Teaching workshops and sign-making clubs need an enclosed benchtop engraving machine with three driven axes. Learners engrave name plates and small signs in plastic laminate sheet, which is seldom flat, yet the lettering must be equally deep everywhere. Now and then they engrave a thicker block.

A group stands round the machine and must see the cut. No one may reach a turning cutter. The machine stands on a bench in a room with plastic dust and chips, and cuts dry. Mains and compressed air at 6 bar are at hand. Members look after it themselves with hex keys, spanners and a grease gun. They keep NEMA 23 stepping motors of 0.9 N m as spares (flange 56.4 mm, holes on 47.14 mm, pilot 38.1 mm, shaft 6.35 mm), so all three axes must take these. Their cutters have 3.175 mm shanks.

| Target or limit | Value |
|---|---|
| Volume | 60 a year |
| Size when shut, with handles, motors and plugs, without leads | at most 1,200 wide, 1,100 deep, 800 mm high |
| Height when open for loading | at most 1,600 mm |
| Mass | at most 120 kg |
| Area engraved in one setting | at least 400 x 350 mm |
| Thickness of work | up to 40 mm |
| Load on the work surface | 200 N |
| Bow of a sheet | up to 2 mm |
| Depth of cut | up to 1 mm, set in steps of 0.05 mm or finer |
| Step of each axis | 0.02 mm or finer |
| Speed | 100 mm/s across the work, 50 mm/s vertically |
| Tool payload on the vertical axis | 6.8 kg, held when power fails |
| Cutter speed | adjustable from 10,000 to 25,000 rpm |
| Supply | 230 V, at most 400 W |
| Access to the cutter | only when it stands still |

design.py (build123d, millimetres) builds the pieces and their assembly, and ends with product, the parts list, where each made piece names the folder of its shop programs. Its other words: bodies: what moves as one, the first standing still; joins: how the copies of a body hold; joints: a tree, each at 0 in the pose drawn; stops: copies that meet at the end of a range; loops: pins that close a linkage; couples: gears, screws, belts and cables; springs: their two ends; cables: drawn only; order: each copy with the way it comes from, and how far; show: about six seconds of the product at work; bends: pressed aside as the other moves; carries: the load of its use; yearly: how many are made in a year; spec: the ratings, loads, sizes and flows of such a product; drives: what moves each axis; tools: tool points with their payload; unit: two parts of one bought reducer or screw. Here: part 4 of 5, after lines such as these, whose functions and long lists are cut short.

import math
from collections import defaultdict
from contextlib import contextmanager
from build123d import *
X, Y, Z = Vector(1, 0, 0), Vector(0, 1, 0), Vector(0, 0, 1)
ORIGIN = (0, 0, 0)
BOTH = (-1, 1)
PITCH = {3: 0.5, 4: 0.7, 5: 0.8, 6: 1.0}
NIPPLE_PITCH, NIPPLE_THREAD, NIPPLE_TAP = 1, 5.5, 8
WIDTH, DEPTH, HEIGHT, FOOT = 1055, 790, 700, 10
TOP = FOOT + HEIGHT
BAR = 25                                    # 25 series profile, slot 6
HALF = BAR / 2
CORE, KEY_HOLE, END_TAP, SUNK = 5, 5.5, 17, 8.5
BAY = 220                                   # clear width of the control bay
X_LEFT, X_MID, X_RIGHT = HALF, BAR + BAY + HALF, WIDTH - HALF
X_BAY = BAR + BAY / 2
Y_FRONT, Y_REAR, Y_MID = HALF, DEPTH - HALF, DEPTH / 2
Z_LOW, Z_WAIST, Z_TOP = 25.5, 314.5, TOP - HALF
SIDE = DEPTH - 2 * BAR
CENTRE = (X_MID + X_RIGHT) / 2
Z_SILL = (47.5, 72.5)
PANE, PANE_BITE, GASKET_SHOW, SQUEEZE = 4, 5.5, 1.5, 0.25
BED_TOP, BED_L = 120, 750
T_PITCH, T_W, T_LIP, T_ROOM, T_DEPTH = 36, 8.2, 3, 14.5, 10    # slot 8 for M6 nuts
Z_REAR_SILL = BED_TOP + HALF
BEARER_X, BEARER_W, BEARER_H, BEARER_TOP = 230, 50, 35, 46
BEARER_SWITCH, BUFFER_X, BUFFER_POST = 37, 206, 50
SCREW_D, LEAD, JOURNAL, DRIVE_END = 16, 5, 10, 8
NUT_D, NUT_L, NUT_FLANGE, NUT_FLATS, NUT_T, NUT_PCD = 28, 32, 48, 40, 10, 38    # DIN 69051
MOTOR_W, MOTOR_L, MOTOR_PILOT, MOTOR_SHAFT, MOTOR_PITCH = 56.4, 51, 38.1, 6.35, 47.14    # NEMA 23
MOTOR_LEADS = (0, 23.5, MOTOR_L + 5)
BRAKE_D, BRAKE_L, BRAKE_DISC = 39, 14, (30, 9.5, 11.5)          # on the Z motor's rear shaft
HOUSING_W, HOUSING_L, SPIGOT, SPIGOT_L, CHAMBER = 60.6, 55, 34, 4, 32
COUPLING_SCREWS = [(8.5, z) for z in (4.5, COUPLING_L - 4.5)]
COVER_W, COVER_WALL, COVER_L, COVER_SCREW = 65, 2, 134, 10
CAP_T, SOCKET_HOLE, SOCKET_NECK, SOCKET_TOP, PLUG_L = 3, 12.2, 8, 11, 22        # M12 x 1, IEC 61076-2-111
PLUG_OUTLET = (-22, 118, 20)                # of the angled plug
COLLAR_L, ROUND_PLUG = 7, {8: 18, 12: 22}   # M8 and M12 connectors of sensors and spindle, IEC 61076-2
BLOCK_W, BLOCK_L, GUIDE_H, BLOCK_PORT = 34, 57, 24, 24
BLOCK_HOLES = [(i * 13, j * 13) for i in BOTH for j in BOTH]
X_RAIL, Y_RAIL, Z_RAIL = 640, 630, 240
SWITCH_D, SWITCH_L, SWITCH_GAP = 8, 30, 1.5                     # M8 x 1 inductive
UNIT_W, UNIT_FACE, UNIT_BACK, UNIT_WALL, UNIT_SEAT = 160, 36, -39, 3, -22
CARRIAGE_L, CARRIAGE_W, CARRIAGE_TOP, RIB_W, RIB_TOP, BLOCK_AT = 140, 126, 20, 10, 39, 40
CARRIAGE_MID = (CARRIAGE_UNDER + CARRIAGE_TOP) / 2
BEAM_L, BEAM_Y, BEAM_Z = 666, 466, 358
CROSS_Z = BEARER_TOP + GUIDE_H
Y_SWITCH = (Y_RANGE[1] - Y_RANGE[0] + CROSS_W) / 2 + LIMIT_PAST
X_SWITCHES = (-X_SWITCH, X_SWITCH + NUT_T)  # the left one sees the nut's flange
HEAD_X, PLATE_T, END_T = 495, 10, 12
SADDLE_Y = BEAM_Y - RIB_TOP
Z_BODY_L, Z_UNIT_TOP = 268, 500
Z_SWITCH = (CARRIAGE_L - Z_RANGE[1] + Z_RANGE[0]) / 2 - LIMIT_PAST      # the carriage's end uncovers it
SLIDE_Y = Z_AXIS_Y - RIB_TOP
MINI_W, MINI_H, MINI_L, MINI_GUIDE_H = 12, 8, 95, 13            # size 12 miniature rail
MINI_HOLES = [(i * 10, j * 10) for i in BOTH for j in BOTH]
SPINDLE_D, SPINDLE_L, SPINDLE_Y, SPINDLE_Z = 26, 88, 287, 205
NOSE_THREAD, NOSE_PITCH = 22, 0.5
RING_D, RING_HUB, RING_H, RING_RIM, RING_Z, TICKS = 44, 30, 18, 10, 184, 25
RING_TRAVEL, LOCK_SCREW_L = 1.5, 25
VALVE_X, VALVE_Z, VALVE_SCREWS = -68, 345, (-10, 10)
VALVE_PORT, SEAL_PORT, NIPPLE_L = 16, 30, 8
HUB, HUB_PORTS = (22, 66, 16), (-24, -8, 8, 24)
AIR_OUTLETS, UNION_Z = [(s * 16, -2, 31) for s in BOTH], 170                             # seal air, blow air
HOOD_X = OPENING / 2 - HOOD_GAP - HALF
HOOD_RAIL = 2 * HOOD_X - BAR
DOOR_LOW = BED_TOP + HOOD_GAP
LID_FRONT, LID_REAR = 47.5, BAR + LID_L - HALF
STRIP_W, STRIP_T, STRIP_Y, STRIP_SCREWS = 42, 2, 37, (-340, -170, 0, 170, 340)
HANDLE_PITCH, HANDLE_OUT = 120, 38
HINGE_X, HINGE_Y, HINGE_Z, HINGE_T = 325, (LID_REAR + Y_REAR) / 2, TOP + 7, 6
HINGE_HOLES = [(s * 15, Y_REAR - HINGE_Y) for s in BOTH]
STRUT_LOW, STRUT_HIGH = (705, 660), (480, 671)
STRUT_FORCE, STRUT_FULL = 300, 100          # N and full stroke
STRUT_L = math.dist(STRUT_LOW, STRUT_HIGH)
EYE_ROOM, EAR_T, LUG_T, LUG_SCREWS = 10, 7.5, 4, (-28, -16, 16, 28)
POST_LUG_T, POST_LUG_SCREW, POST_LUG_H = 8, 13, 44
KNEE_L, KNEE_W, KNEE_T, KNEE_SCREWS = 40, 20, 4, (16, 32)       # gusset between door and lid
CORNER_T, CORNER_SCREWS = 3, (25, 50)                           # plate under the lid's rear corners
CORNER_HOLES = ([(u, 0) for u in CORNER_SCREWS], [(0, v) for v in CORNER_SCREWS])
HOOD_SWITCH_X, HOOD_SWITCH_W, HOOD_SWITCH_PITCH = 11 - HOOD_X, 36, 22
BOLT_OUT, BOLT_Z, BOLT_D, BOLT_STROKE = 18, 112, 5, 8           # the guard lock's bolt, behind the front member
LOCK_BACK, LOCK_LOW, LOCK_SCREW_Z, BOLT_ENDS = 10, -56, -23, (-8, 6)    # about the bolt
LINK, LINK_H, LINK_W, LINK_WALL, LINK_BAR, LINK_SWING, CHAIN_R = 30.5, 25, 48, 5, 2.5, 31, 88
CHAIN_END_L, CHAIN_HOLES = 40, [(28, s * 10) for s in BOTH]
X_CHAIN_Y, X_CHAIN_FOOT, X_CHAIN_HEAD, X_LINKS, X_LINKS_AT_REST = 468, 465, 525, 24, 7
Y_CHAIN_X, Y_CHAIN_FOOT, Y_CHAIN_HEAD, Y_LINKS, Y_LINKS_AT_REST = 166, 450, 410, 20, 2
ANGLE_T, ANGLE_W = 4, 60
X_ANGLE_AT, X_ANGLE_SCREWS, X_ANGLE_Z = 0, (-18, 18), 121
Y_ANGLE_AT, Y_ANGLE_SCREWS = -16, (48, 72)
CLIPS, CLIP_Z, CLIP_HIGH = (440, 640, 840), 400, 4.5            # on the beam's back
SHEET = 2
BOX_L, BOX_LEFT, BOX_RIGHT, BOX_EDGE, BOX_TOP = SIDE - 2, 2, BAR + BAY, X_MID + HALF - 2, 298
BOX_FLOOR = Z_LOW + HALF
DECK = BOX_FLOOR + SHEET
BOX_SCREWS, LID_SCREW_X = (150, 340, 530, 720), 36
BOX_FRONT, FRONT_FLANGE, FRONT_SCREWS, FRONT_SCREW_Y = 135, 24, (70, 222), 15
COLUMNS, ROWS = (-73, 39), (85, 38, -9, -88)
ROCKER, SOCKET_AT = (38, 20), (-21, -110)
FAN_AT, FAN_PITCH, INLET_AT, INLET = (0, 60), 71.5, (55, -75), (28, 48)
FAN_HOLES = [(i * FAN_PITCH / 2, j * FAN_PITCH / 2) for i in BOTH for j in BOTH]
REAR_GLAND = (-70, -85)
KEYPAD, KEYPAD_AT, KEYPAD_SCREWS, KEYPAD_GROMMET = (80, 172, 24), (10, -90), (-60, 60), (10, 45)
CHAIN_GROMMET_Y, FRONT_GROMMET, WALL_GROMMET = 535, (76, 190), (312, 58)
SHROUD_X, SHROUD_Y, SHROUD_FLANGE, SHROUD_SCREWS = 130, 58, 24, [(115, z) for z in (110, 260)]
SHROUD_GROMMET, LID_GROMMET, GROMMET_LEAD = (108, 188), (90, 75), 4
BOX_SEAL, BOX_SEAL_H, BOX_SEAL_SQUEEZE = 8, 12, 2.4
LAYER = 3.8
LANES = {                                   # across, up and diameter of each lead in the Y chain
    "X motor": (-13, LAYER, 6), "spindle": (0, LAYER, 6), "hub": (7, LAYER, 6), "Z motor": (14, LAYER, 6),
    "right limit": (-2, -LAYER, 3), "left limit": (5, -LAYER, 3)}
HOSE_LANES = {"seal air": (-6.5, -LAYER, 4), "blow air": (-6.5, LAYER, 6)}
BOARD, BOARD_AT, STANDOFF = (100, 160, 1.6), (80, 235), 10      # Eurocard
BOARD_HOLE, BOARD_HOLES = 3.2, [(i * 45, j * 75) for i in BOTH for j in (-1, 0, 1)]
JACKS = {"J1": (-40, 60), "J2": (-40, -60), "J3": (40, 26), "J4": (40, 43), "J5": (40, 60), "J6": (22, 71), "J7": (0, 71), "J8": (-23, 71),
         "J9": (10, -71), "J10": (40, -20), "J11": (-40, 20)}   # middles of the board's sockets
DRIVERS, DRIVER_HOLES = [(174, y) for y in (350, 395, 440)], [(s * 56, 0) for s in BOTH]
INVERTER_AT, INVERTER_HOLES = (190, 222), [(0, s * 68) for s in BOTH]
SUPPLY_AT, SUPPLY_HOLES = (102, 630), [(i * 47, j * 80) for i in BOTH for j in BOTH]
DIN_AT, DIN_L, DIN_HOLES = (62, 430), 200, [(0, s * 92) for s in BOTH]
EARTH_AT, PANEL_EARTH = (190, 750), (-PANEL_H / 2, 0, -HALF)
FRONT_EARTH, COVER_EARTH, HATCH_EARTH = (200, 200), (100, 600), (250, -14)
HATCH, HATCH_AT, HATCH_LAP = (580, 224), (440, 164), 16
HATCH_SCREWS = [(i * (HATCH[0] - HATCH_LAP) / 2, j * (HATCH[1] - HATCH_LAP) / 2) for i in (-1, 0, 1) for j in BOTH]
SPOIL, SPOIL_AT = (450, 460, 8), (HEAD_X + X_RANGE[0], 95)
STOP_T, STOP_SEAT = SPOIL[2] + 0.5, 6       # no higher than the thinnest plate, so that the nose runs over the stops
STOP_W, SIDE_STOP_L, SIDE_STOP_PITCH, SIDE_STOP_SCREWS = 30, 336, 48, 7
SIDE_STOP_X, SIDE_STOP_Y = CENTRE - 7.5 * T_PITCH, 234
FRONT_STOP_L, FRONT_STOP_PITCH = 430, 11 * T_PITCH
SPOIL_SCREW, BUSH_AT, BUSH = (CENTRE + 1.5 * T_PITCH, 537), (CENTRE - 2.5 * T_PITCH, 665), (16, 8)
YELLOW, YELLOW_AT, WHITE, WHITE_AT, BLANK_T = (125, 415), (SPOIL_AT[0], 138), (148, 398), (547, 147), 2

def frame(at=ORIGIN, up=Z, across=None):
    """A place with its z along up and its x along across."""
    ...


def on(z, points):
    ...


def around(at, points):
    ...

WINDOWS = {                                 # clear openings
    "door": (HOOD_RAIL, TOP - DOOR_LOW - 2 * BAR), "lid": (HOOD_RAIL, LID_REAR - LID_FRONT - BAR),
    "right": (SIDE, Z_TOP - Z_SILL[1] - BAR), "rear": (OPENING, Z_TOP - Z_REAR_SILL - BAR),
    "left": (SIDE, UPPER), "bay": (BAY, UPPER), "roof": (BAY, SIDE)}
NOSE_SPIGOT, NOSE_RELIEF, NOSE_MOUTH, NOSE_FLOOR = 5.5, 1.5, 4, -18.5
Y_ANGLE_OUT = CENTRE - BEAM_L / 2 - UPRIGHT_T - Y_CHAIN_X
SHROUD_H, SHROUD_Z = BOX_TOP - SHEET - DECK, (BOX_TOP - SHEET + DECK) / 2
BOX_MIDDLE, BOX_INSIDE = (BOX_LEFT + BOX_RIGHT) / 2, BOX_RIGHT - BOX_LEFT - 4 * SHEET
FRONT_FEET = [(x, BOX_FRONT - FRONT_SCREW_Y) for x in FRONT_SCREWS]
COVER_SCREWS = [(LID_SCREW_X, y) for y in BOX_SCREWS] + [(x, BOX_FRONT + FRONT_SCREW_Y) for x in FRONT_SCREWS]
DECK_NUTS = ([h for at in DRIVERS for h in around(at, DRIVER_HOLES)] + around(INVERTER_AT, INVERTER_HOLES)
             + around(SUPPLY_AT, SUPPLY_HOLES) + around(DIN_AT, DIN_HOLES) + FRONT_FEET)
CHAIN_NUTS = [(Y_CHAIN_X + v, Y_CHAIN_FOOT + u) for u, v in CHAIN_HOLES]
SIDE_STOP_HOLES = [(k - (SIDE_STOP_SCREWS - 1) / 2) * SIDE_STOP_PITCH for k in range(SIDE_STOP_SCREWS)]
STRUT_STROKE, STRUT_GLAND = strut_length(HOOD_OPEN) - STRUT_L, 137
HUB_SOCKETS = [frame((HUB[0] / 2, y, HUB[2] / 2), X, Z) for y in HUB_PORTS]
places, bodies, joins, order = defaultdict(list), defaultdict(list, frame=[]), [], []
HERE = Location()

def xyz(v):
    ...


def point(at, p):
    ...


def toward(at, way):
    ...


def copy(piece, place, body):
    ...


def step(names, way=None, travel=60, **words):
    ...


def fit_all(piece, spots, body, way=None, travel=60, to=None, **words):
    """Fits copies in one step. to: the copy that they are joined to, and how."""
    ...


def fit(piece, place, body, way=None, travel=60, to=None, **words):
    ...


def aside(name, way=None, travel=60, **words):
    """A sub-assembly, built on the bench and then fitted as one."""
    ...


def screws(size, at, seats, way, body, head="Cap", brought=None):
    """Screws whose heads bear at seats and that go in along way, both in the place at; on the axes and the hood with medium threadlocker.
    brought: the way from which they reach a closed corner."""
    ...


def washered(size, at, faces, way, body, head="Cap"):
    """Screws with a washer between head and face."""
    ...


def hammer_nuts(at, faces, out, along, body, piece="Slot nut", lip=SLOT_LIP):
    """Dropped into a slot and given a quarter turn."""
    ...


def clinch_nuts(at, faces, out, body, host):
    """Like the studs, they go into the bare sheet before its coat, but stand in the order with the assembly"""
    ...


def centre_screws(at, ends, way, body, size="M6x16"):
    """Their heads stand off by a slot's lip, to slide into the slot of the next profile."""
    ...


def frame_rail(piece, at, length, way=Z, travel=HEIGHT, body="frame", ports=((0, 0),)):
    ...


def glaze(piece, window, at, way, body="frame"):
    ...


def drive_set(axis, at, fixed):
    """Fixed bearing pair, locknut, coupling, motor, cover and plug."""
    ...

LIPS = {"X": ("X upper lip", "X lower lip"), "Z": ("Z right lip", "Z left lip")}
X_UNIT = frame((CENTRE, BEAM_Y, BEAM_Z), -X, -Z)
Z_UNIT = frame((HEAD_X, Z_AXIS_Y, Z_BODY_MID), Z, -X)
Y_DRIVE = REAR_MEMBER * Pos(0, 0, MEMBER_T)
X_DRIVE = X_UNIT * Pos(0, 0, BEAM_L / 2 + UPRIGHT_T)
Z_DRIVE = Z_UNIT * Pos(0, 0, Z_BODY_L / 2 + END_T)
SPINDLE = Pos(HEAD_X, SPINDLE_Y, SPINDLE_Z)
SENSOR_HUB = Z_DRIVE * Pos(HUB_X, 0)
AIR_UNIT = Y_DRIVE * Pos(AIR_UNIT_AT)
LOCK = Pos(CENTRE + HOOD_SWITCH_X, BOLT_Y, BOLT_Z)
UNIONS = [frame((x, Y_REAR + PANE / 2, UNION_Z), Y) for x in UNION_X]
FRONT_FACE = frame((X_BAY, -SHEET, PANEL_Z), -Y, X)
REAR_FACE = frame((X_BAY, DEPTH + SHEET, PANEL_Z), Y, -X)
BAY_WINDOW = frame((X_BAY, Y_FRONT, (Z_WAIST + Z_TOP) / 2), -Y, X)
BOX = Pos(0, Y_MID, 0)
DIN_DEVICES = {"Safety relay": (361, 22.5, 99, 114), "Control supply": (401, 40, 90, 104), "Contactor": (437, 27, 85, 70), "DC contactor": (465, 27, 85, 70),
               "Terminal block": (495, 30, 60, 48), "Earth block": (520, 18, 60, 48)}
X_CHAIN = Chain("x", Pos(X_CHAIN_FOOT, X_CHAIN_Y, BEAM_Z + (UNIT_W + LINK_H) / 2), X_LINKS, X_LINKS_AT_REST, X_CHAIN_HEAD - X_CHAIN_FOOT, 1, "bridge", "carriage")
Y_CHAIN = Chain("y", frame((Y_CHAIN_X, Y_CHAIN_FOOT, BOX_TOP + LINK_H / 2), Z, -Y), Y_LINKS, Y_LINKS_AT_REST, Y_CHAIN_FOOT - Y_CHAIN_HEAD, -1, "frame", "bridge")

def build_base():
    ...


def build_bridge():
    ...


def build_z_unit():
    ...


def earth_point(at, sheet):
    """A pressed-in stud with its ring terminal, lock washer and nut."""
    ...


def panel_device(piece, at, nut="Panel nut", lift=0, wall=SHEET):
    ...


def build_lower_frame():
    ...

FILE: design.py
def build_electrics():
    def on_deck(piece, spots, holes, seat=3):
        names = fit_all(piece, [Pos(*at, DECK) for at in spots], "frame", X, 250)
        screws("M4x8", HERE, on(DECK + seat, [h for at in spots for h in around(at, holes)]), -Z, "frame", "Button")
        return names[0]

    hatch = frame((BOX_LEFT - SHEET, *HATCH_AT), X, Y)
    hammer_nuts(HERE, [(x, y, BOX_FLOOR) for x in (X_LEFT, X_MID) for y in BOX_SCREWS], Z, Y, "frame")
    with aside("chassis", path=[[0, 0, 8], [-300, 0, 0]]):
        chassis = fit("Chassis", BOX, "frame")
        clinch_nuts(HERE, on(BOX_FLOOR, DECK_NUTS), -Z, "frame", chassis)
        clinch_nuts(HERE, [(LID_SCREW_X, y, BOX_TOP - 2 * SHEET) for y in BOX_SCREWS], -Z, "frame", chassis)
        clinch_nuts(hatch, on(2 * SHEET, HATCH_SCREWS), Z, "frame", chassis)
        fit_all("Standoff", [Pos(*at, BOX_FLOOR) for at in around(BOARD_AT, BOARD_HOLES)], "frame", -Z, 20, (chassis, "press"))
        earth_point(frame((*EARTH_AT, BOX_FLOOR), Z, -X), chassis)
        fit("Controller board", Pos(*BOARD_AT, BOX_FLOOR + STANDOFF), "frame", path=[[0, 0, 20], [250, 0, 0]])
        screws("M3x8", HERE, on(BOX_FLOOR + STANDOFF + BOARD[2], around(BOARD_AT, BOARD_HOLES)), -Z, "frame", "Button")
        rail = on_deck("DIN rail", [DIN_AT], DIN_HOLES, 1)
        for piece, (y, *_) in DIN_DEVICES.items():
            fit(piece, Pos(DIN_AT[0], y, DECK), "frame", to=(rail, "snap"), path=[[0, 0, 20], [250, 0, 0]])
        on_deck("Motor supply", [SUPPLY_AT], SUPPLY_HOLES)
        on_deck("Stepper driver", DRIVERS, DRIVER_HOLES)
        on_deck("Spindle inverter", [INVERTER_AT], INVERTER_HOLES)
        with aside("box front", -Y, 140):
            front = fit("Box front", frame((BOX_MIDDLE, BOX_FRONT, 0), Z, Y), "frame")
            clinch_nuts(HERE, [(x, BOX_FRONT + FRONT_SCREW_Y, BOX_TOP - 2 * SHEET) for x in FRONT_SCREWS], -Z, "frame", front)
            fit("Large grommet", frame((FRONT_GROMMET[0], BOX_FRONT + SHEET, FRONT_GROMMET[1]), -Y), "frame", -Y, 40, (front, "snap"))
            earth_point(frame((FRONT_EARTH[0], BOX_FRONT, FRONT_EARTH[1]), Y, -X), front)
        screws("M4x8", HERE, on(DECK + SHEET, FRONT_FEET), -Z, "frame", "Button")
    for piece, z in (("Lock washer", DECK), ("Button screw M4x8", DECK + 0.5)):     # the washers' teeth bond the frame to the chassis
        fit_all(piece, [Pos(X_LEFT, y, z) for y in BOX_SCREWS], "frame", path=[[0, 0, 200], [260, 0, 0]])
    with aside("panel shroud", Z, HEIGHT):
        shroud = fit("Panel shroud", frame((0, 0, SHROUD_Z), Y, X), "frame")
        clinch_nuts(HERE, [(x, BOX_FRONT - SHEET, z) for x, z in SHROUD_SCREWS], -Y, "frame", shroud)
        fit("Lead grommet", frame((SHROUD_X - SHEET, *SHROUD_GROMMET), X), "frame", X, 20, (shroud, "snap"))
    screws("M4x8", HERE, [(x, BOX_FRONT + SHEET, z) for x, z in SHROUD_SCREWS], -Y, "frame", "Button")
    with aside("box cover", path=[[0, 0, 265], [-40, 0, 0], [0, 0, 420]]):
        cover = fit("Box cover", BOX, "frame")
        clinch_nuts(HERE, on(BOX_TOP - SHEET, CHAIN_NUTS), -Z, "frame", cover)
        fit("Cable entry", Pos(Y_CHAIN_X, CHAIN_GROMMET_Y, BOX_TOP - SHEET), "frame", Z, 15, (cover, "snap"))
        fit("Lead grommet", Pos(*LID_GROMMET, BOX_TOP - SHEET), "frame", Z, 15, (cover, "snap"))
        fit("Small grommet", frame((BOX_RIGHT - SHEET, *WALL_GROMMET), X, Y), "frame", X, 30, (cover, "snap"))
        earth_point(frame((*COVER_EARTH, BOX_TOP), -Z, -Y), cover)
    screws("M4x10", HERE, [(X_MID, y, DECK + SHEET) for y in BOX_SCREWS], -Z, "frame", "Button")
    screws("M4x8", HERE, on(BOX_TOP, COVER_SCREWS), -Z, "frame", "Button")
    fit_all("Box seal", [Pos(X_BAY, Y_MID + s * ((SIDE - BOX_SEAL) / 2 + BOX_SEAL_SQUEEZE), BOX_TOP) for s in BOTH], "frame", Z, 40, (cover, "glue"))
    with aside("service hatch", -X):
        earth_point(hatch * frame((*HATCH_EARTH, 0), Z, -X), fit("Service hatch", hatch, "frame"))
    screws("M4x8", hatch, on(0, HATCH_SCREWS), Z, "frame", "Button")


def build_chains():
    Y_CHAIN.lay()
    drive_set("X", X_DRIVE, "bridge")
    X_CHAIN.lay()
    for chain, at, holes in ((Y_CHAIN, frame((Y_CHAIN_X + Y_ANGLE_OUT, BEAM_Y + Y_ANGLE_AT, BEAM_Z), Z, -X), [(Y_ANGLE_AT, z) for z in Y_ANGLE_SCREWS]),
                             (X_CHAIN, frame((HEAD_X + X_ANGLE_AT, SADDLE_Y, BEAM_Z + X_ANGLE_Z), Z, Y), [(y, 0) for y in X_ANGLE_SCREWS])):
        body = chain.bodies[-1]
        with aside("chain bracket", Z):
            bracket = fit(chain.axis.upper() + " chain bracket", at, body)
            clinch_nuts(chain.spots[-1], on(LINK_H / 2 + ANGLE_T, CHAIN_HOLES), Z, body, bracket)
        screws("M4x12", at, [(ANGLE_T, y, z) for y, z in holes], -X, body)
        chain.close()


def build_fixtures():
    def bolt_down(size, spots, seat):
        screws(size, HERE, on(BED_TOP + seat, spots), -Z, "frame", "Black")

    side = [(SIDE_STOP_X, SIDE_STOP_Y + y) for y in SIDE_STOP_HOLES]
    front = [(CENTRE + s * FRONT_STOP_PITCH / 2, SPOIL_AT[1] - STOP_W / 2) for s in BOTH]
    hammer_nuts(HERE, on(BED_TOP, [*side, *front, SPOIL_SCREW, BUSH_AT]), Z, Y, "frame", "Bed nut", T_LIP)
    fit("Side stop", frame((SIDE_STOP_X, SIDE_STOP_Y, BED_TOP), Z, Y), "frame", Z, 20)
    bolt_down("M6x16", side, STOP_T)
    fit("Front stop", Pos(CENTRE, front[0][1], BED_TOP), "frame", Z, 20)
    bolt_down("M6x10", front, STOP_T - STOP_SEAT)
    board = fit("Spoil board", Pos(*SPOIL_AT, BED_TOP), "frame", Z, 20)
    fit("Stop bush", Pos(*BUSH_AT, BED_TOP), "frame", Z, 20)
    washered("M6x20", HERE, on(BED_TOP + SPOIL[2], [SPOIL_SCREW, BUSH_AT]), -Z, "frame", "Black")
    for piece, at in (("Yellow blank", YELLOW_AT), ("White blank", WHITE_AT)):
        fit(piece, Pos(*at, BED_TOP + SPOIL[2]), "frame", Z, 20, (board, "rests"))     # on double-sided tape, which takes the cutting force and peels off


def build_upper_frame():
    upper = (Z_WAIST + Z_TOP) / 2
    frame_rail("Side rail", frame((X_LEFT, BAR, Z_WAIST), Y, Z), SIDE, Z, 420)
    glaze("Left pane", "left", frame((X_LEFT, Y_MID, upper), X, Y), Z)
    with aside("keypad window", Z, 420):
        window = glaze("Bay front pane", "bay", BAY_WINDOW, None)
        keypad = BAY_WINDOW * Pos(*KEYPAD_AT, PANE / 2)
        step([copy("Keypad", keypad, "frame"), copy("Keypad display", keypad, "frame")], -Y)
        screws("M4x10", keypad, [(0, y, -PANE) for y in KEYPAD_SCREWS], Z, "frame", "Button")
        fit("Pane grommet", BAY_WINDOW * Pos(*KEYPAD_GROMMET, -PANE / 2), "frame", -Y, 20, (window, "snap"))
        fit("Type plate", BAY_WINDOW * Pos(-68, 146, PANE / 2), "frame", -Y, to=(window, "glue"))
    glaze("Bay rear pane", "bay", Pos(0, Y_REAR - Y_FRONT) * BAY_WINDOW, Z)
    with aside("air window", Z, HEIGHT):
        glaze("Rear pane", "rear", frame((CENTRE, Y_REAR, (Z_REAR_SILL + Z_TOP) / 2), -Y, X), None)
        for at in UNIONS:
            panel_device("Hose union", at, "Bulkhead nut", wall=PANE)
    glaze("Right pane", "right", frame((X_RIGHT, Y_MID, (Z_SILL[1] + Z_TOP) / 2), X, Y), Z)
    for s, x in ((-1, X_MID), (1, X_RIGHT)):
        lug = frame((x, DEPTH - BAR, STRUT_LOW[1]), -Y, X * -s)
        with aside("post lug", Z, 100):
            fit("Post lug", lug, "frame")
            centre_screws(lug, [(0, k * POST_LUG_SCREW, 0) for k in BOTH], Z, "frame", "M6x10")
    frame_rail("Side rail", frame((X_RIGHT, BAR, Z_TOP), Y, -Z), SIDE, Z, 40)
    with aside("bay roof", Z, 40):
        frame_rail("Rear top rail", frame((BAR, Y_REAR, Z_TOP), X, Z), WIDTH - 2 * BAR, None)
        frame_rail("Side rail", frame((X_MID, BAR, Z_TOP), Y, -Z), SIDE, -X, 270)
        glaze("Roof pane", "roof", Pos(X_BAY, Y_MID, Z_TOP), -X)
        frame_rail("Side rail", frame((X_LEFT, BAR, Z_TOP), Y, X), SIDE, -X, 40)
        frame_rail("Bay rail", frame((BAR, Y_FRONT, Z_TOP), X, -Z), BAY, -Y, 40)
    screws("M6x30", HERE, [(X_MID, Y_REAR, TOP - SUNK)], -Z, "frame")
    for name, x, y in (("Left post-1", X_LEFT, Y_FRONT), ("Left post-2", X_LEFT, Y_REAR), ("Front middle post-1", X_MID, Y_FRONT),
                       ("Front right post-1", X_RIGHT, Y_FRONT), ("Rear right post-1", X_RIGHT, Y_REAR)):
        fit("Post cap", Pos(x, y, TOP), "frame", Z, 20, (name, "press"))


def build_hood():
    start, sides = CENTRE - HOOD_RAIL / 2, {"left": -1, "right": 1}
    leaves = [Pos(CENTRE + s * HINGE_X, HINGE_Y, HINGE_Z) for s in BOTH]
    hinge_holes = on(TOP - HINGE_Z, HINGE_HOLES)
    for at in leaves:
        hammer_nuts(at, hinge_holes, Z, X, "frame")
    with aside("hood", Z, 620, aside={"Lock bolt-1": [-BOLT_STROKE, 0, 0]}):
        stiles = [fit("Door stile", Pos(CENTRE - HOOD_X, Y_FRONT, DOOR_LOW), "hood")]
        frame_rail("Handle rail", frame((start, Y_FRONT, DOOR_LOW + HALF), X, Y), HOOD_RAIL, -Z, 40, "hood")
        stiles.append(fit("Door stile", frame((CENTRE + HOOD_X, Y_FRONT, DOOR_LOW), Z, Y), "hood", Z, 40))
        glaze("Door pane", "door", frame((CENTRE, Y_FRONT, (DOOR_LOW + TOP) / 2), -Y, X), Z, "hood")
        frame_rail("Hood rail", frame((start, Y_FRONT, Z_TOP), X, -Z), HOOD_RAIL, Z, 40, "hood")
        fit_all("Hood bumper", [Pos(CENTRE + s * HINGE_X, Y_FRONT, DOOR_LOW) for s in BOTH], "hood", -Z, 20, ("Handle rail-1", "glue"))
        fit("Handle", frame((CENTRE, 0, DOOR_LOW + HALF), -Y, X), "hood", -Y)
        screws("M6x30", HERE, [(CENTRE + s * HANDLE_PITCH / 2, BAR - SUNK, DOOR_LOW + HALF) for s in BOTH], -Y, "hood")
        magnet = frame((CENTRE + HOOD_SWITCH_X, BAR, DOOR_LOW + HALF), Y, X)
        for s, along in ((-1, Y), (1, X)):
            hammer_nuts(magnet, [(s * HOOD_SWITCH_PITCH / 2, 0, 0)], Z, along, "hood")
        fit("Hood magnet", magnet, "hood", Y)
        screws("M4x20", magnet, [(s * HOOD_SWITCH_PITCH / 2, 0, 14) for s in BOTH], -Z, "hood")
        with aside("lid", Z, 40):
            fit("Hinge rail", frame((start, LID_REAR, Z_TOP), X, Z), "hood")
            for (side, s), slot in zip(sides.items(), (X, -Z)):
                x = CENTRE + s * HOOD_X
                fit(side.capitalize() + " lid rail", frame((x, BAR, Z_TOP), Y, slot), "hood", X * s, 40)
                screws("M6x30", HERE, [(x + s * (HALF - SUNK), LID_REAR, Z_TOP)], X * -s, "hood")
                corner = frame((x, LID_REAR, TOP - BAR), -Z, X if s < 0 else -Y)
                for holes, along in zip(CORNER_HOLES, (X, Y)):
                    hammer_nuts(corner, on(0, holes), Z, along, "hood")
                fit("Corner plate", corner, "hood", -Z, 20)
                screws("M4x8", corner, on(CORNER_T, sum(CORNER_HOLES, [])), -Z, "hood", "Button")
            glaze("Lid pane", "lid", Pos(CENTRE, (LID_FRONT + LID_REAR) / 2, Z_TOP), -Y, "hood")
            frame_rail("Hood rail", frame((start, LID_FRONT, Z_TOP), X, Y), HOOD_RAIL, -Y, 50, "hood")
            centre_screws(HERE, [(CENTRE + s * HOOD_X, BAR, Z_TOP) for s in BOTH], Y, "hood")
        strip_holes = [(CENTRE + x, LID_FRONT) for x in STRIP_SCREWS]
        hammer_nuts(HERE, on(TOP, strip_holes), Z, X, "hood")
        fit("Hood strip", Pos(CENTRE, STRIP_Y, TOP), "hood", Z, 20)
        screws("M4x8", HERE, on(TOP + STRIP_T, strip_holes), -Z, "hood", "Button")
        for (side, s), stile, at in zip(sides.items(), stiles, leaves):
            x, leaf = CENTRE + s * HOOD_X, at * Rot(0, 0, 180)
            fit("Post cap", Pos(x, Y_FRONT, TOP), "hood", Z, 20, (stile, "press"))
            knee, legs = Pos(x, BAR, TOP - BAR), ((Y, -Z), (-Z, Y))
            for along, out in legs:
                hammer_nuts(knee, [along * u for u in KNEE_SCREWS], out, along, "hood")
            fit("Knee bracket", knee, "hood", Y, 30)
            for along, out in legs:
                screws("M4x10", knee, [along * u + out * KNEE_T for u in KNEE_SCREWS], -out, "hood", "Button")
            hammer_nuts(leaf, hinge_holes, Z, X, "hood")
            step([copy("Hinge fixed leaf", at, "frame"), copy("Hinge moving leaf", leaf, "hood")], Z, 20)
            screws("M4x12", leaf * Pos(0, 0, HINGE_T), hinge_holes, -Z, "hood", "Black")
            lug, lug_holes = frame((x, STRUT_HIGH[0], TOP - BAR), -Z, X * -s), [(0, y) for y in LUG_SCREWS]
            hammer_nuts(lug, on(0, lug_holes), Z, Y, "hood")
            fit("Lid lug", lug, "hood", -Z, 20)
            screws("M4x10", lug, on(LUG_T, lug_holes), -Z, "hood", "Button")
            strut = frame((x, *STRUT_LOW), STRUT_WAY, X)
            spring = "Locking spring" if side == "right" else "Gas spring"      # one latch, so that one hand is free to lower the hood
            step([copy(spring + " tube", strut, side + " tube"), copy(spring + " rod", strut, side + " rod")], -Z, 30)
            fit("Eye screw", frame((x + s * EYE_ROOM / 2, *STRUT_HIGH), X * s), "hood", X * s, 30)
            fit("Eye nut", frame((x - s * (EYE_ROOM / 2 + EAR_T), *STRUT_HIGH), X * -s), "hood", X * -s, 20)
    for s, at in zip(BOTH, leaves):
        screws("M4x12", at * Pos(0, 0, HINGE_T), hinge_holes, -Z, "frame", "Black")
        fit("Eye screw", frame((CENTRE + s * (HOOD_X - EYE_ROOM / 2), *STRUT_LOW), X * -s), "frame", path=[[-s * 23, 0, 0], [0, 0, -660]])
        fit("Eye nut", frame((CENTRE + s * (HOOD_X + EYE_ROOM / 2 + EAR_T), *STRUT_LOW), X * s), "frame", path=[[s * 5, 0, 0], [0, 0, -30], [-s * 35, 0, 0], [0, 0, -630]])


STRUT_WAY = (Vector(0, *STRUT_HIGH) - Vector(0, *STRUT_LOW)).normalized()
build_base()
build_fixtures()
build_bridge()
build_z_unit()
build_lower_frame()
build_electrics()
build_chains()
build_upper_frame()
build_hood()


# ---------------------------------------------------------------- cables and hoses

cables = []
ON_CAP = Z * (COVER_L + CAP_T)
SWITCH_TAIL = SWITCH_L + ROUND_PLUG[SWITCH_D]
BEND = 3.6                                  # least radius, in diameters


def laid(body, d, *corners):
    """A stretch that is fixed to one body, with its corners rounded."""
    corners = [Vector(c) for c in corners]
    ways = [(b - a).normalized() for a, b in zip(corners, corners[1:])]
    stops = [(corners[0], ways[0])]
    for corner, before, after in zip(corners[1:], ways, ways[1:]):
        reach = BEND * d * math.tan(math.radians(before.get_angle(after) / 2))
        stops += [(corner - before * reach, before), (corner + after * reach, after)]
    return [[body, xyz(p), xyz(way)] for p, way in stops + [(corners[-1], ways[-1])]]


def via(body, p, way):
    return [[body, xyz(p), xyz(Vector(way).normalized())]]


def lane(chain, across, up):
    """The way through a chain, beside the other leads."""
    spots = [(chain.bodies[0], chain.at, -CHAIN_END_L), *[(body, at, LINK / 2) for body, at in zip(chain.bodies, chain.spots)]]
    return [[body, xyz(point(at, (along, across, up))), xyz(toward(at, X))] for body, at, along in spots]


def cable(d, finish, *stretches):
    cables.append({"d": d, "finish": finish, "through": sum(stretches, [])})


def wire(d, finish, *corners):
    cable(d, finish, laid("frame", d, *corners))


def above(p, z):
    return (*tuple(p)[:2], z)


def arch(d, finish, a, b, z):
    """From one upright terminal to another, over the height z."""
    wire(d, finish, a, above(a, z), above(b, z), b)


def jack(name, dx=0):
    return (BOARD_AT[0] + JACKS[name][0] + dx, BOARD_AT[1] + JACKS[name][1], BOX_FLOOR + STANDOFF + BOARD[2])


def din(name, side, dy=0, dx=0):
    y, _, length, height = DIN_DEVICES[name]
    return (DIN_AT[0] + side * (length / 2 - 8) + dx, y + dy, DECK + height - 20)


def driver(k, dx):
    return (DRIVERS[k][0] + dx, DRIVERS[k][1] - 7, DECK + 86)


def inverter(dy):
    return (INVERTER_AT[0] - 22, INVERTER_AT[1] + dy, DECK + 75)


def supply(dx):
    return (SUPPLY_AT[0] + dx, SUPPLY_AT[1] - 75, DECK + 22)


def entry(across, up):
    """The way through the grommet in the box front."""
    return [(FRONT_GROMMET[0] + across, BOX_FRONT + y, FRONT_GROMMET[1] + up) for y in (-24, 24)]


def from_panel(d, finish, at, depth, through, end, z):
    """From the back of a device in the control panel to an upright terminal."""
    a = point(FRONT_FACE, (*at, -depth))
    turn = a + Y * (BEND * d + 0.5)
    wire(d, finish, a, turn, *[(SHROUD_X - 20, turn.Y, turn.Z)] * (a.X > SHROUD_X), *entry(*through), above(end, z), end)


def wire_the_box():
    mains, power, signal, earth = "black rubber", "#8a2a20 rubber", "grey rubber", "#8fb020 rubber"
    inlet, switch = point(REAR_FACE, (*INLET_AT, -55)), point(FRONT_FACE, (COLUMNS[0], ROWS[3], -40))
    wire(6, mains, inlet + Z * 15, inlet + (0, -24, 15), (14, 660, 280), (14, 290, 280), *entry(-15, -6)[::-1], switch + (-4, 24, 0), switch - X * 4)
    feed = din("Terminal block", -1, 8)
    wire(6, mains, switch + X * 4, switch + (4, 28, 0), *entry(-9, -13), (24, 262, 182), (24, 440, 185), above(feed, 185), feed)
    arch(6, mains, din("Terminal block", -1, -8), din("Control supply", -1, 10), 155)
    arch(6, mains, din("Terminal block", 1, 8), din("Contactor", 1), 130)
    arch(6, mains, din("Contactor", -1, 6), supply(-28), 140)
    arch(6, power, supply(28), din("DC contactor", -1), 125)
    front, rear, lug, wall, cover, hatch = (point(at, (15, 0, 2.2)) for at in places["Earth lug"])
    # Each wire on the chassis' stud has a ring terminal of its own; one is drawn
    wire(3, earth, inlet + (0, 13, -23.9), above(inlet + Y * 13, lug.Z), lug)
    wire(3, earth, rear, rear - X * 12, (rear.X - 12, lug.Y, lug.Z), lug)
    for way, z, terminal in (([front, front + X * 12, front + (12, 25, 0), (SHROUD_X - 20, 42, 50), *entry(-6, 2)], 186, (1, -5)), ([wall, wall - X * 14], 195, (1, 0)),
                             ([cover, cover - Y * 14], 240, (1, 5)), ([hatch, hatch - Y * 14], hatch.Z, (-1, -5)),
                             ([lug, (25, lug.Y, lug.Z), (25, 600, lug.Z)], 110, (-1, 5))):
        wire(3, earth, *way, above(din("Earth block", *terminal), z), din("Earth block", *terminal))
    for k in range(3):
        arch(5, power, din("DC contactor", 1, 9 - 5 * k), driver(2 - k, 12), 150 + 8 * k)
        arch(3, signal, jack(f"J{3 + k}"), driver(k, -35 + 6 * k), 140 + 4 * k)
    arch(5, power, din("DC contactor", 1, -6), inverter(40), 178)
    arch(3, signal, jack("J10"), inverter(-10), 135)
    arch(4, power, din("Control supply", 1, -12), jack("J1"), 170)
    arch(3, power, din("Control supply", 1), din("Safety relay", 1, 7), 150)
    fan = point(REAR_FACE, (FAN_AT[0] + 28, FAN_AT[1] - 35, -SHEET - 25))
    wire(4, power, din("Control supply", 1, 12), above(din("Control supply", 1, 12), fan.Z), fan - Y * 30, fan)
    for k, contactor in enumerate(("Contactor", "DC contactor")):       # coil and mirror contact
        arch(4, signal, din("Safety relay", 1, 7 - 4 * k, 5), din(contactor, 1, -10, 5), 160 + 5 * k)
    arch(3, power, din("Safety relay", 1, 0, -3), driver(2, -14), 175)  # 24 V for the brake
    from_panel(4, signal, (COLUMNS[0] + 5, ROWS[2]), 40, (-7, 15), din("Safety relay", -1, 8, -2), 178)
    arch(3, signal, din("Safety relay", -1, -7, 4), jack("J11"), 152)
    from_panel(4, signal, (COLUMNS[1], ROWS[3]), 40, (10, -12), din("Safety relay", 1, -7, 4), 172)
    from_panel(4, signal, (COLUMNS[0], ROWS[1]), 40, (-12, 8), din("Safety relay", -1, 3, 4), 172)
    for k, (column, row, depth) in enumerate(((0, 0, 24), (0, 2, 40), (1, 0, 40), (1, 1, 40), (1, 2, 40))):
        from_panel(4, signal, (COLUMNS[column], ROWS[row]), depth, (4 * k - 2, (14, -3, 14, 6, -2)[k]), jack("J9", 4 * (k - 2)), 120)
    from_panel(3, signal, SOCKET_AT, 16, (0, -17), jack("J2"), 85)
    plug = point(FRONT_FACE, (*SOCKET_AT, 38))
    wire(5, "white rubber", plug, plug - Y * 20, above(plug - Y * 25, 2.5), above(plug + (-100, -35, 0), 2.5))
    keypad, eye = point(BAY_WINDOW, (KEYPAD_AT[0], KEYPAD_AT[1] + KEYPAD[1] / 2 + 16, (PANE + KEYPAD[2]) / 2)), point(BAY_WINDOW, KEYPAD_GROMMET).Z
    wire(GROMMET_LEAD, mains, keypad, above(keypad, eye), (keypad.X, 45, eye), (*LID_GROMMET, 330), (*LID_GROMMET, 209), *entry(1, 19), above(inverter(-20), 170), inverter(-20))
    lock, relay = point(LOCK, (0, 0, LOCK_LOW)), din("Safety relay", 1, -7, -3)
    wire(GROMMET_LEAD, mains, lock, above(lock, 24), (285, 75, 24), (285, 75, 54), (SHROUD_X + 22, 75, 54), (SHROUD_X + 22, *SHROUD_GROMMET),
         (FRONT_GROMMET[0] + 17, *SHROUD_GROMMET), entry(17, -7)[1], above(relay, 180), relay)
    y, z = WALL_GROMMET
    for s in BOTH:
        tail = (CENTRE - BEARER_X + BEARER_SWITCH, Y_MID + s * Y_SWITCH, CROSS_Z - SWITCH_GAP - SWITCH_TAIL)
        wire(3, mains, tail, above(tail, 6), (380, tail[1], 6), (295, y + 2 * s, 6), (295, y + 2 * s, z), (215, y + 2 * s, z), above(jack("J6", 4 * s), 90), jack("J6", 4 * s))
    out, motor = point(REAR_FACE, REAR_GLAND), point(Y_DRIVE, ON_CAP + Z * PLUG_L)
    cable(6, mains, laid("frame", 6, driver(0, 40), above(driver(0, 40), 152), (230, 480, 152), out - Y * 30, out + Y * 45, (400, motor.Y + 70, 3), (890, motor.Y + 70, 3)),
          via("frame", (925, motor.Y + 40, 8), -Y), via("frame", motor + (200, 15, 10), (-1, 0, 0.7)), via("frame", motor + (85, 45, 47), -X),
          via("frame", motor + (8, 32, 12), (-0.5, -1, -0.7)), via("frame", motor, -Y))


def wire_the_axes():
    """All leads are tied to the chains' end brackets, and hang free from there to the head. The ties aren't drawn"""
    black, pale, blue = "black rubber", "#d8d4c8 rubber", "#2a6088 plastic"
    low, high, top = Y_CHAIN.at.position.Z, Y_CHAIN.spots[-1].position.Z, X_CHAIN.spots[-1].position.Z + LAYER
    y_out, x_out = Y_CHAIN_HEAD + CHAIN_END_L, X_CHAIN_HEAD - CHAIN_END_L

    def lead(name, start, z):
        """From an upright terminal, over the height z and through the box's cable entry, to the end of the Y chain."""
        across, up, d = LANES[name]
        x, y = Y_CHAIN_X + across, CHAIN_GROMMET_Y + up
        return laid("frame", d, start, above(start, z), (x, y, z), (x, y, low + up), (x, y - 30, low + up)) + lane(Y_CHAIN, across, up)

    def hose(name, union):
        """From a union in the rear window, over the top of the box, to the end of the Y chain."""
        across, up, d = HOSE_LANES[name]
        start, x = point(union, Z * -16), Y_CHAIN_X + across
        turn = start - Y * (BEND * d + 1)
        return laid("frame", d, start, turn, above(turn, low + up), (x, turn.Y, low + up), (x, CHAIN_GROMMET_Y - 30, low + up)) + lane(Y_CHAIN, across, up)

    def to_carriage(name, track):
        """On from there, over the left upright and through the X chain."""
        across, up, d = {**LANES, **HOSE_LANES}[name]
        x, y, z = Y_CHAIN_X + across, X_CHAIN_Y + track, X_CHAIN.at.position.Z - LAYER
        return laid("bridge", d, (x, y_out, high - up), (x, y + 24, high - up), (290, y + 24, high - up), (390, y, z), (408, y, z)) + lane(X_CHAIN, track, -LAYER)

    for body, drive in (("frame", Y_DRIVE), ("bridge", X_DRIVE), ("carriage", Z_DRIVE)):
        start, pins = Vector(MOTOR_LEADS) + Z * HOUSING_L, ON_CAP - Z * SOCKET_NECK
        cable(4, black, laid(body, 4, *[point(drive, p) for p in (start, above(start, pins.Z - 1), pins + Y * 2)]))      # four cores
        if drive is Z_DRIVE:
            cable(3, black, laid(body, 3, *[point(drive, (0, -3, z)) for z in (HOUSING_L + MOTOR_L + BRAKE_L, pins.Z)]))    # the brake's two
    plug, x = point(X_DRIVE, ON_CAP + PLUG_OUTLET), Y_CHAIN_X + LANES["X motor"][0]
    cable(6, black, lead("X motor", driver(1, 30), 225),
          laid("bridge", 6, (x, y_out, high - LAYER), (x, y_out + 24, high - LAYER), (x - 48, y_out + 24, high - LAYER), above(plug, high), plug))
    clipped = [(x, BEAM_Y - UNIT_BACK + CLIP_HIGH, CLIP_Z) for x in (CLIPS[0] - 30, CLIPS[-1] + 30)]
    for s, z, name, along in zip(BOTH, X_SWITCHES, ("right limit", "left limit"), (clipped, [])):
        tail, x = point(X_UNIT, (0, -NUT_FLATS / 2 - SWITCH_GAP - SWITCH_TAIL, z)), Y_CHAIN_X + LANES[name][0]
        behind = tail.Y + 15 - 4 * s
        cable(3, black, lead(name, jack("J7", 4 * s), 240),
              laid("bridge", 3, (x, y_out, high + LAYER), (x, behind, high + 3 * LAYER), (300, behind, 420), *along, (tail.X, behind, tail.Z), tail))

    plug, y = point(Z_DRIVE, ON_CAP + Z * PLUG_L), X_CHAIN_Y - 14
    cable(6, "grey rubber", lead("Z motor", driver(2, 30), 205), to_carriage("Z motor", -14),
          laid("carriage", 6, (x_out, y, top), (x_out - 35, y, top), (x_out - 45, y - 40, plug.Z + 23), plug + Z * 23, plug))
    trunk, y = point(SENSOR_HUB, Z * (HUB[2] + ROUND_PLUG[12])), X_CHAIN_Y - 7
    cable(6, black, lead("hub", jack("J8"), 213), to_carriage("hub", -7),
          laid("carriage", 6, (x_out, y, top), (trunk.X, y, top), above(trunk, 570), trunk))
    cable(6, pale, lead("spindle", inverter(20), 196), to_carriage("spindle", 0),
          laid("carriage", 6, (x_out, X_CHAIN_Y, top), (430, X_CHAIN_Y, top), (400, 345, 540), (400, 330, 500)),
          via("slide", (405, 285, 385), (0.5, -0.1, -1)), via("float", point(SPINDLE, Z * (SPINDLE_L + ROUND_PLUG[12])), (0.3, 0, -1)))

    for (_, _, d), finish, outlet, union in zip(HOSE_LANES.values(), (blue, pale), AIR_OUTLETS, UNIONS):
        wire(d, finish, point(AIR_UNIT, outlet), above(point(AIR_UNIT, outlet), UNION_Z), point(union, Z * 14))
    valve, nozzle = Vector(HEAD_X + VALVE_X, SLIDE_Y - PLATE_T - 12, VALVE_Z), places["Air nozzle"][0].position - X * 7
    cable(6, pale, hose("blow air", UNIONS[1]), to_carriage("blow air", 7),
          laid("carriage", 6, (x_out, X_CHAIN_Y + 7, top), (422, X_CHAIN_Y + 7, top), (386, 350, 540), (380, 335, 500)),
          via("slide", valve - X * VALVE_PORT, X))
    cable(5, pale, laid("slide", 5, valve + X * VALVE_PORT, valve + (45, -10, 0), (530, 292, 352), (572, 296, 322), (568, 294, 275), nozzle + Z * 30, nozzle + Z * 8))
    seal = point(SPINDLE, (SPINDLE_D / 2 + NIPPLE_L, 0, SEAL_PORT))     # air that keeps dust out of the spindle's bearings
    cable(4, blue, hose("seal air", UNIONS[0]), to_carriage("seal air", 13),
          laid("carriage", 4, (x_out, X_CHAIN_Y + 13, top), (442, X_CHAIN_Y + 13, top), (442, 421, 560), (578, 412, 515), (578, 412, 236)),
          via("carriage", (578, 430, 220), Y), via("carriage", (578, 450, 200), -Z), via("carriage", (578, 428, 181), -Y),
          via("slide", (578, 340, 178), -Y), via("slide", (559, 316, 179), (-1, -0.4, 0.1)), via("slide", (541, 303, 198), (-0.1, -0.4, 1)), via("float", seal, -X))

    ports = [point(SENSOR_HUB * place, Z * ROUND_PLUG[8]) for place in HUB_SOCKETS]
    for s, port in zip(BOTH, ports):
        tail = point(Z_UNIT, (CARRIAGE_W / 2 + SWITCH_GAP + SWITCH_TAIL, CARRIAGE_MID, s * Z_SWITCH))
        side = tail - X * (13 - 2 * s)
        cable(3, black, laid("carriage", 3, tail, side, (side.X, port.Y, port.Z), port))
    touch, coil = ports[2:]
    cable(3, "#c8a890 rubber", laid("carriage", 3, touch, (396, touch.Y, touch.Z), (396, 325, 470), (394, 315, 440)),
          via("slide", (405, 278, 330), (0.4, 0, -1)), via("slide", point(places["Limit switch"][-1], Z * SWITCH_TAIL), -Z))
    for s in BOTH:
        cable(2, "white rubber", laid("carriage", 2, coil + Z * s, (407, coil.Y, coil.Z + s), (407, 318, 500 + s), (425, 312, 490 + s)),
              via("slide", (465 + s, 310, 465), -Z), via("slide", valve + (8, 0, 84 - 2 * s), -X))


wire_the_box()
wire_the_axes()


# ---------------------------------------------------------------- pieces

def made(material, finish, *names, **more):
    return {name: {"folder": name.lower().replace(" ", "_"), "material": material, "finish": finish, **more} for name in names}


def bought(name, material, finish, grams, *threads):
    return {"bought": name, "material": material, "finish": finish, "grams": grams, **({"threads": sum(threads, [])} if threads else {})}


def threaded(male, d, mouths, way, length, pitch=None):
    return [{"male": male, "d": d, "pitch": pitch or PITCH[d], "from": xyz(p), "to": xyz(Vector(p) + way * length)} for p in mouths]


def male(d, z0, z1, pitch=None):
    return threaded(True, d, [(0, 0, z0)], Z, z1 - z0, pitch)


def female(d, z0, z1, pitch=None):
    return threaded(False, d, [(0, 0, z0)], Z, z1 - z0, pitch)


STEEL, STAINLESS, BLACK, GREY = "bearing steel 100Cr6", "stainless steel 304", "black plastic", "grey plastic"
NECK, BULKHEAD = male(22, 0, -14, 1.5), male(12, 0, -16, 1)
CHAIN = "energy chain, pitch 30.5, inside 38 x 20, with end brackets"
STEPPER = "stepper motor NEMA 23, 2 phase, 200 steps, 0.9 N m, 4.2 A"
BRAKE_STEPPER = STEPPER + ", with power-off brake 0.3 N m, 24 V 3 W"
GUARD_LOCK = "coded safety switch with guard lock, 2 channels, locked by spring, solenoid 24 V 4 W"
SPINDLE_UNIT = "brushless engraving spindle motor 26 mm, 36 V 120 W, 8000 to 30000 rpm, ER8"
GAS_SPRING = f"gas spring 8/19 with eyes, stroke {STRUT_FULL}, {STRUT_L + STRUT_STROKE:.0f} long, {STRUT_FORCE} N"
LOCKING_SPRING = GAS_SPRING + ", with a tube that locks it at full length"
HINGE = "profile hinge 50 x 48"
THRUST = "angular contact ball bearing 7000, 10 x 26 x 8"
KEYPAD_UNIT = "inverter keypad with display and speed knob, 5 V"

pieces = {
    **made("aluminium 6063-T6", "aluminium", "Left post", "Front middle post", "Rear middle post", "Front right post", "Rear right post", "Side rail",
           "Bay rail", "Rear top rail", "Rear sill", "Side sill", "Door stile", "Hood rail", "Hinge rail", "Handle rail", "Left lid rail", "Right lid rail",
           "Bed plank", "Rail bearer", "Beam", "Beam cover", "Z body", "Z cover", "Motor cover"),

    **made("aluminium 6061-T6", "aluminium", "Front member", "Rear member", "Cross plate", "Nut bracket", "Carriage", "Bearing housing", "Bearing flange",
           "Z top plate", "Z bottom plate", "Slide plate", "Tool plate", "Spindle clamp", "Sensor holder", "Nozzle arm", "Post lug", "Lid lug",
           "Side stop", "Front stop", "Ring keeper"),
    **made("aluminium 6061-T6", "#242325 paint", "Left upright", "Right upright", "Saddle plate"),
    **made("aluminium 6061-T6", "#262a48 paint", "Spring block"),
    **made("aluminium 5052-H32", "aluminium", "X chain bracket", "Y chain bracket", "Type plate"),
    **made("aluminium 5052-H32", "#e4e8ea paint", "Apron", "Control panel", "Rear panel"),
    **made("aluminium 5052-H32", "#c6cac6 paint", "Chassis", "Box cover", "Box front", "Panel shroud", "Service hatch"),
    **made("aluminium 5052-H32", "#242325 paint", "Hood strip", "Finger skirt"),
    **made("PC", "clear", "Door pane", "Lid pane", "Right pane", "Rear pane", "Left pane", "Roof pane", "Bay rear pane", "Bay front pane"),
    **made("PC", "#8f9cc0 clear", "Chip guard"),
    **made("phenolic laminate", "#63352f plastic", "Spoil board"),
    **made("acetal (POM)", BLACK, "Stop bush"),
    **made("brass C360", "nickel", "Depth ring", threads=female(NOSE_THREAD, 0, RING_H, NOSE_PITCH)),
    **made("stainless steel 303", "stainless steel", "Depth nose", threads=male(NOSE_THREAD, NOSE_RELIEF, NOSE_SPIGOT, NOSE_PITCH)),
    **made("spring steel", "steel", "Float spring"),
    **made("FR4", "green plastic", "Controller board"),

    **{f"Cap screw {size}": {"bought": f"ISO4762 {size}", "finish": "zinc steel"} for size in (
        "M3x10", "M4x12", "M4x16", "M4x20", "M4x25", "M4x30", "M4x35", "M4x40", "M4x45", "M4x50", "M5x16", "M5x20", "M5x25", "M5x50", "M6x12", "M6x25", "M6x30", "M6x50")},
    **{f"Black screw {size}": {"bought": f"ISO4762 {size}", "finish": "blackened steel"} for size in ("M4x12", "M6x10", "M6x16", "M6x20")},
    **{f"Button screw {size}": {"bought": f"ISO7380 {size}", "finish": "zinc steel"} for size in ("M3x8", "M4x8", "M4x10", "M6x10", "M6x16")},
    "Dowel": {"bought": "ISO2338 5x16"},
    "Locknut": bought("self-locking shaft nut GUK M10 x 0.75", "mild steel S235", "zinc steel", 8, female(JOURNAL, 0, 7.6, 0.75)),
    "Eye nut": {"bought": "ISO4035 M6"},
    "Locking nut M4": {"bought": "ISO10511 M4"},
    "Rivet nut": {**bought("blind rivet nut M4, small countersunk head, knurled", "cold-heading steel C10C", "zinc steel", 1.2, female(4, -UNIT_WALL, -8.5)), "set": True},
    "Switch nut": {"bought": "ISO4035 M8x1"},
    "Nut M4": {"bought": "ISO4032 M4"},
    "Washer M4": {"bought": "ISO7089 M4"},
    "Washer M5": {"bought": "ISO7089 M5"},
    "Washer M6": bought("heavy washer DIN 7349 6.4", "mild steel S235", "blackened steel", 4.6),
    "Lock washer": bought("toothed lock washer DIN 6798 A 4.3", "spring steel", "zinc steel", 0.2),
    "Clinch nut": {"bought": "CLINCH M4"},
    "Standoff": {"bought": "STANDOFF M3x10"},
    "Earth stud": {"bought": "STUD M4x12"},
    "Apron stud": {"bought": "STUD M4x15", "finish": "#e4e8ea paint"},
    "E clip": {"bought": "DIN6799 7"},
    "End bearing inner ring": {"bought": "BEARING 6000"},
    "End bearing outer ring": {"bought": "BEARING 6000"},
    "Eye screw": bought("shoulder screw ISO 7379 8 x 10, M6", "bolt steel 23MnB4", "zinc steel", 11, male(6, -10, -21)),
    "Hanger screw": bought("shoulder screw 5 x 30, M4", STAINLESS, "stainless steel", 7, male(4, -30, -38)),
    "Lock screw": bought("knurled thumb screw M3 x 25 with nylon tip", STAINLESS, "stainless steel", 4.5, male(3, 0, -LOCK_SCREW_L)),
    **{f"Grease nipple M{m}": bought(f"grease nipple DIN 71412 A M{m} x 1", "free-cutting steel 11SMnPb30", "zinc steel", grams, male(m, 0, -NIPPLE_THREAD, NIPPLE_PITCH))
       for m, grams in ((6, 3), (10, 7))},
    "Screw plug M6": {"bought": "ISO4026 M6x6"},
    "Screw plug M10": bought("hexagon socket screw plug M10 x 1", "free-cutting steel 11SMnPb30", "zinc steel", 3, male(10, 0, -6, NIPPLE_PITCH)),
    "Slot nut": bought("hammer nut M4, slot 6", "mild steel S235", "zinc steel", 1.2, female(4, 1.2, -3)),
    "Bed nut": bought("hammer nut M6, slot 8", "mild steel S235", "zinc steel", 3.3, female(6, 2, -5)),
    "Panel nut": bought("panel nut M22 x 1.5", "PA6-GF30", BLACK, 2, female(22, 0, 5, 1.5)),
    "Bulkhead nut": bought("panel nut M12 x 1", "brass C360", "nickel", 2, female(12, 0, 3, 1)),
    "Cable gland": {"bought": "GLAND M12", "finish": GREY},
    "Gland nut": bought("gland nut M12 x 1.5", "PA6-GF30", GREY, 1, female(12, 0, 5, 1.5)),
    "Cable clip": bought("self-adhesive cable clip for a 3 mm lead", "PA6", GREY, 0.7),
    "Earth lug": bought("ring terminal M4, 1.5 mm2", "copper", "tin", 1),
    "Foot": bought("levelling foot 24, M6", "mild steel S235", "zinc steel", 22, male(6, FOOT, FOOT + 10)),
    "Post cap": bought("profile end cap 25 x 25", "PA6", BLACK, 2),
    "Blanking plug": bought("rubber blanking plug for a 16 hole", "rubber EPDM", "#d8dadc rubber", 1.4),
    "Motor cap": bought("square tube plug 65 x 2 with a hole", "LDPE", "#c8c8c4 plastic", 15),
    "Small grommet": bought("membrane grommet for a 14 hole, two leads, IP54", "rubber EPDM", "black rubber", 1),
    "Lead grommet": bought("membrane grommet for a 14 hole, one lead, IP54", "rubber EPDM", "black rubber", 1),
    "Cable entry": bought("multiple membrane grommet for a 50 hole, IP54", "rubber EPDM", "black rubber", 6),
    "Box seal": bought("self-adhesive EPDM foam strip 8 x 12", "foam", "black rubber", 3),
    "Pane grommet": bought("grommet for a 12 hole in a 4 wall", "rubber EPDM", "black rubber", 1),
    "Large grommet": bought("grommet for a 50 hole", "rubber EPDM", "black rubber", 3),
    **{window.capitalize() + " gasket": bought(f"glazing channel for 4 mm panes, slot 6, {2 * (w + h) + 60:.0f} long", "rubber EPDM", "#2c3640 rubber", round((w + h) / 16))
       for window, (w, h) in WINDOWS.items()},
    "Hood bumper": {"bought": "FOOT 10x2", "finish": "black rubber"},
    "Handle": bought("bow handle 120, M6", "PA6-GF30", BLACK, 60, threaded(False, 6, [(s * HANDLE_PITCH / 2, 0, 0) for s in BOTH], Z, 16)),
    "Knee bracket": bought("gusset bracket 40 x 40 x 20 for slot 6 profile", "aluminium A380", "aluminium", 26),
    "Corner plate": bought("corner joining plate 66 x 66 x 3 for 25 series profile", "mild steel S235", "zinc steel", 44),
    "Hinge fixed leaf": bought(HINGE, "zinc", "black paint", 55),
    "Hinge moving leaf": bought(HINGE, "zinc", "black paint", 45),
    "Gas spring tube": bought(GAS_SPRING, "steel C45", "#1c3048 paint", 130),
    "Gas spring rod": bought(GAS_SPRING, "steel C45", "chrome", 85),
    "Locking spring tube": bought(LOCKING_SPRING, "steel C45", "#1c3048 paint", 130),
    "Locking spring rod": bought(LOCKING_SPRING, "steel C45", "chrome", 187),

    **{axis + " rail": bought(f"profile guide rail size 15, {length} long", STEEL, "steel", round(1.25 * length)) for axis, length in (("X", X_RAIL), ("Y", Y_RAIL), ("Z", Z_RAIL))},
    "Guide block": bought("linear ball guide block size 15, preloaded, greased from the top", STEEL, "steel", 150, threaded(False, 4, [(x, GUIDE_H, z) for x, z in BLOCK_HOLES], -Y, 6.5)),
    "Float rail": bought("miniature guide rail MGN12, 95 long", STEEL, "steel", 62),
    "Float block": bought("linear ball guide block MGN12H", STEEL, "steel", 54, threaded(False, 3, [(x, MINI_GUIDE_H, z) for x, z in MINI_HOLES], -Y, 4)),
    **{axis + " ball screw": bought(f"ball screw 16 x 5 with flange nut, {axis} axis", STEEL, "steel", grams, male(JOURNAL, 10, 20, 0.75)) for axis, grams in (("X", 960), ("Y", 1040), ("Z", 380))},
    **{axis + " ball nut": bought(f"ball screw 16 x 5 with flange nut, {axis} axis", STEEL, "steel", 190) for axis in "XYZ"},
    "Thrust bearing inner ring": bought(THRUST, STEEL, "steel", 6),
    "Thrust bearing outer ring": bought(THRUST, STEEL, "steel", 13),
    "Shim ring": bought("shim rings DIN 988 19 x 26, a pack of 0.3 to 0.9 in steps of 0.05", "spring steel", "steel", 1),
    "Coupling": bought("clamping bellows coupling 25, bores 8 and 6.35, 2 N m", "aluminium 7075-T6", "aluminium", 28,
                       threaded(False, 3, [(x, -0.5, z) for x, z in COUPLING_SCREWS], -Y, 7.5)),
    "Stepper": bought(STEPPER, "mild steel S235", "black paint", 500),
    "Stepper rotor": bought(STEPPER, "steel C45", "steel", 190),
    "Brake stepper": bought(BRAKE_STEPPER, "mild steel S235", "black paint", 500),
    "Brake stepper rotor": bought(BRAKE_STEPPER, "steel C45", "steel", 205),
    "Z brake": bought(BRAKE_STEPPER, "mild steel S235", "zinc steel", 90),
    "Motor socket": bought("keyed power socket M12, 6 pin, 63 V 8 A", "brass C360", "nickel", 14, male(12, 0, -SOCKET_NECK, 1), male(12, 3, SOCKET_TOP, 1)),
    "Motor plug": bought("keyed power plug M12, 6 pin, 63 V 8 A", "PA6-GF30", "#d8d4c8 plastic", 10, female(12, 4, SOCKET_TOP, 1)),
    "Angled motor plug": bought("keyed power plug M12, angled, with cable guard, 6 pin, 63 V 8 A", "PA6-GF30", BLACK, 45, female(12, 4, SOCKET_TOP, 1)),
    "Limit switch": bought("inductive proximity sensor M8 x 1 with M8 socket, 24 V PNP, 3 mm on all metals", STAINLESS, "stainless steel", 12, male(SWITCH_D, 0, SWITCH_L + COLLAR_L, 1)),
    "Sensor plug": bought("keyed plug M8, 3 pin, 30 V 3 A", "PA6-GF30", BLACK, 4, female(8, 1, COLLAR_L, 1)),
    "Hub plug": bought("keyed plug M12, A-coded, 8 pin, 30 V 2 A", "PA6-GF30", BLACK, 9, female(12, 1, COLLAR_L, 1)),
    "Spindle plug": bought("keyed power plug M12, T-coded, 4 pin, 63 V 12 A", "PA6-GF30", BLACK, 9, female(12, 1, COLLAR_L, 1)),
    "Buffer post": bought("hexagon spacer M4 x 50, male and female", "free-cutting steel 11SMnPb30", "zinc steel", 21, male(4, 0, -8), female(4, BUFFER_POST, BUFFER_POST - 12)),
    "Short buffer": bought("rubber buffer 15 x 20, M4 stud", "rubber NR", "black rubber", 7, male(4, 0, -10)),
    "Long buffer": bought("rubber buffer 15 x 25, M4 stud", "rubber NR", "black rubber", 8, male(4, 0, -10)),
    **{name: bought(f"sealing lip profile with dovetail foot, {length} long", "rubber NBR", "black rubber", round(length * 0.04))
       for axis, length in (("X", BEAM_L), ("Z", Z_BODY_L)) for name in LIPS[axis]},
    "Chain link": bought(CHAIN, "PA6-GF30", BLACK, 13),
    "Chain foot": bought(CHAIN, "PA6-GF30", BLACK, 16),
    "Chain head": bought(CHAIN, "PA6-GF30", BLACK, 16),

    "Spindle": bought(SPINDLE_UNIT, STAINLESS, "stainless steel", 260, male(NOSE_THREAD, 0, -14, NOSE_PITCH), male(12, SPINDLE_L, SPINDLE_L + COLLAR_L, 1),
                      threaded(False, 5, [(SPINDLE_D / 2, 0, SEAL_PORT)], -X, 5.5)),
    "Spindle shaft": bought(SPINDLE_UNIT, STEEL, "steel", 85, male(10, -22, -32, 0.75)),
    "Collet": {**bought("spring collet ER8, 3.175", "spring steel", "steel", 3), "flexible": True},
    "Collet nut": bought("collet nut ER8 mini, M10 x 0.75", "alloy steel 42CrMo4", "blackened steel", 4, female(10, -25, -34, 0.75)),
    "Cutter": bought("carbide engraving cutter 3.175 x 38, 30 degrees", "tool steel O1", "steel", 2.2),
    "Air valve": bought("solenoid air valve 2/2, 24 V 2 W, push-in inlet and outlet", "PA6-GF30", BLACK, 130),
    "Air unit": bought("air filter, 5 micron, with two regulators, set to 4 bar and 0.7 bar", "aluminium A380", "dark grey paint", 260),
    "Hose nipple": bought("hose nipple M5 for a 4 mm hose", "brass C360", "nickel", 3, male(5, 0, -5)),
    "Air nozzle": bought("air nozzle with jointed hose and mounting block", "acetal (POM)", "#2a6088 plastic", 20, threaded(False, 5, [ORIGIN], -X, 12)),

    "Lit button": bought("push button 22 mm with white lens, 24 V 2 A", "PA6", BLACK, 23, NECK),
    "Button lens": bought("push button 22 mm with white lens, 24 V 2 A", "PC", "white plastic", 1),
    "Black button": bought("push button 22 mm, black, 24 V 2 A", "PA6", BLACK, 25, NECK),
    "Pilot lamp": bought("pilot lamp 22 mm, red LED, 24 V 0.5 W", "PC", "#70201c plastic", 20, NECK),
    "Stop button": bought("emergency stop button 22 mm, 2 NC, 24 V 2 A", "PA6", "#c8141c plastic", 55, NECK),
    "Stop label": bought("emergency stop backing disc 75", "PVC", "#f0b81c plastic", 3),
    "Main switch": bought("rotary main switch, 2 pole, 230 V 16 A, 22 mm centre fixing, shrouded terminals", "PA6-GF30 V0", BLACK, 110, NECK),
    "Rocker switch": bought("rocker switch 38 x 20, snap-in, 24 V 2 A", "PA6", BLACK, 15),
    "Data socket": bought("round panel socket M12, 5 pin, with its plug", "brass C360", "nickel", 30, BULKHEAD),
    "Hose union": bought("push-in bulkhead union M12 x 1", "brass C360", "nickel", 22, BULKHEAD),
    "Mains inlet": bought("IEC C14 mains inlet with fuse T4A and filter, snap-in, 230 V 6 A", "PA6-GF30 V0", BLACK, 70),
    "Fan": bought("fan 80 x 25, 24 V 2 W, M4 inserts", "PBT-GF30", BLACK, 80, threaded(False, 4, on(25, FAN_HOLES), -Z, 25)),
    "Keypad": bought(KEYPAD_UNIT, "ABS", "white plastic", 210, threaded(False, 4, [(0, y, 0) for y in KEYPAD_SCREWS], Z, 8)),
    "Keypad display": bought(KEYPAD_UNIT, "acrylic", "#382418 plastic", 5),
    "Hood switch": bought(GUARD_LOCK, "PBT-GF30", BLACK, 150),
    "Lock bolt": bought(GUARD_LOCK, STAINLESS, "stainless steel", 2),
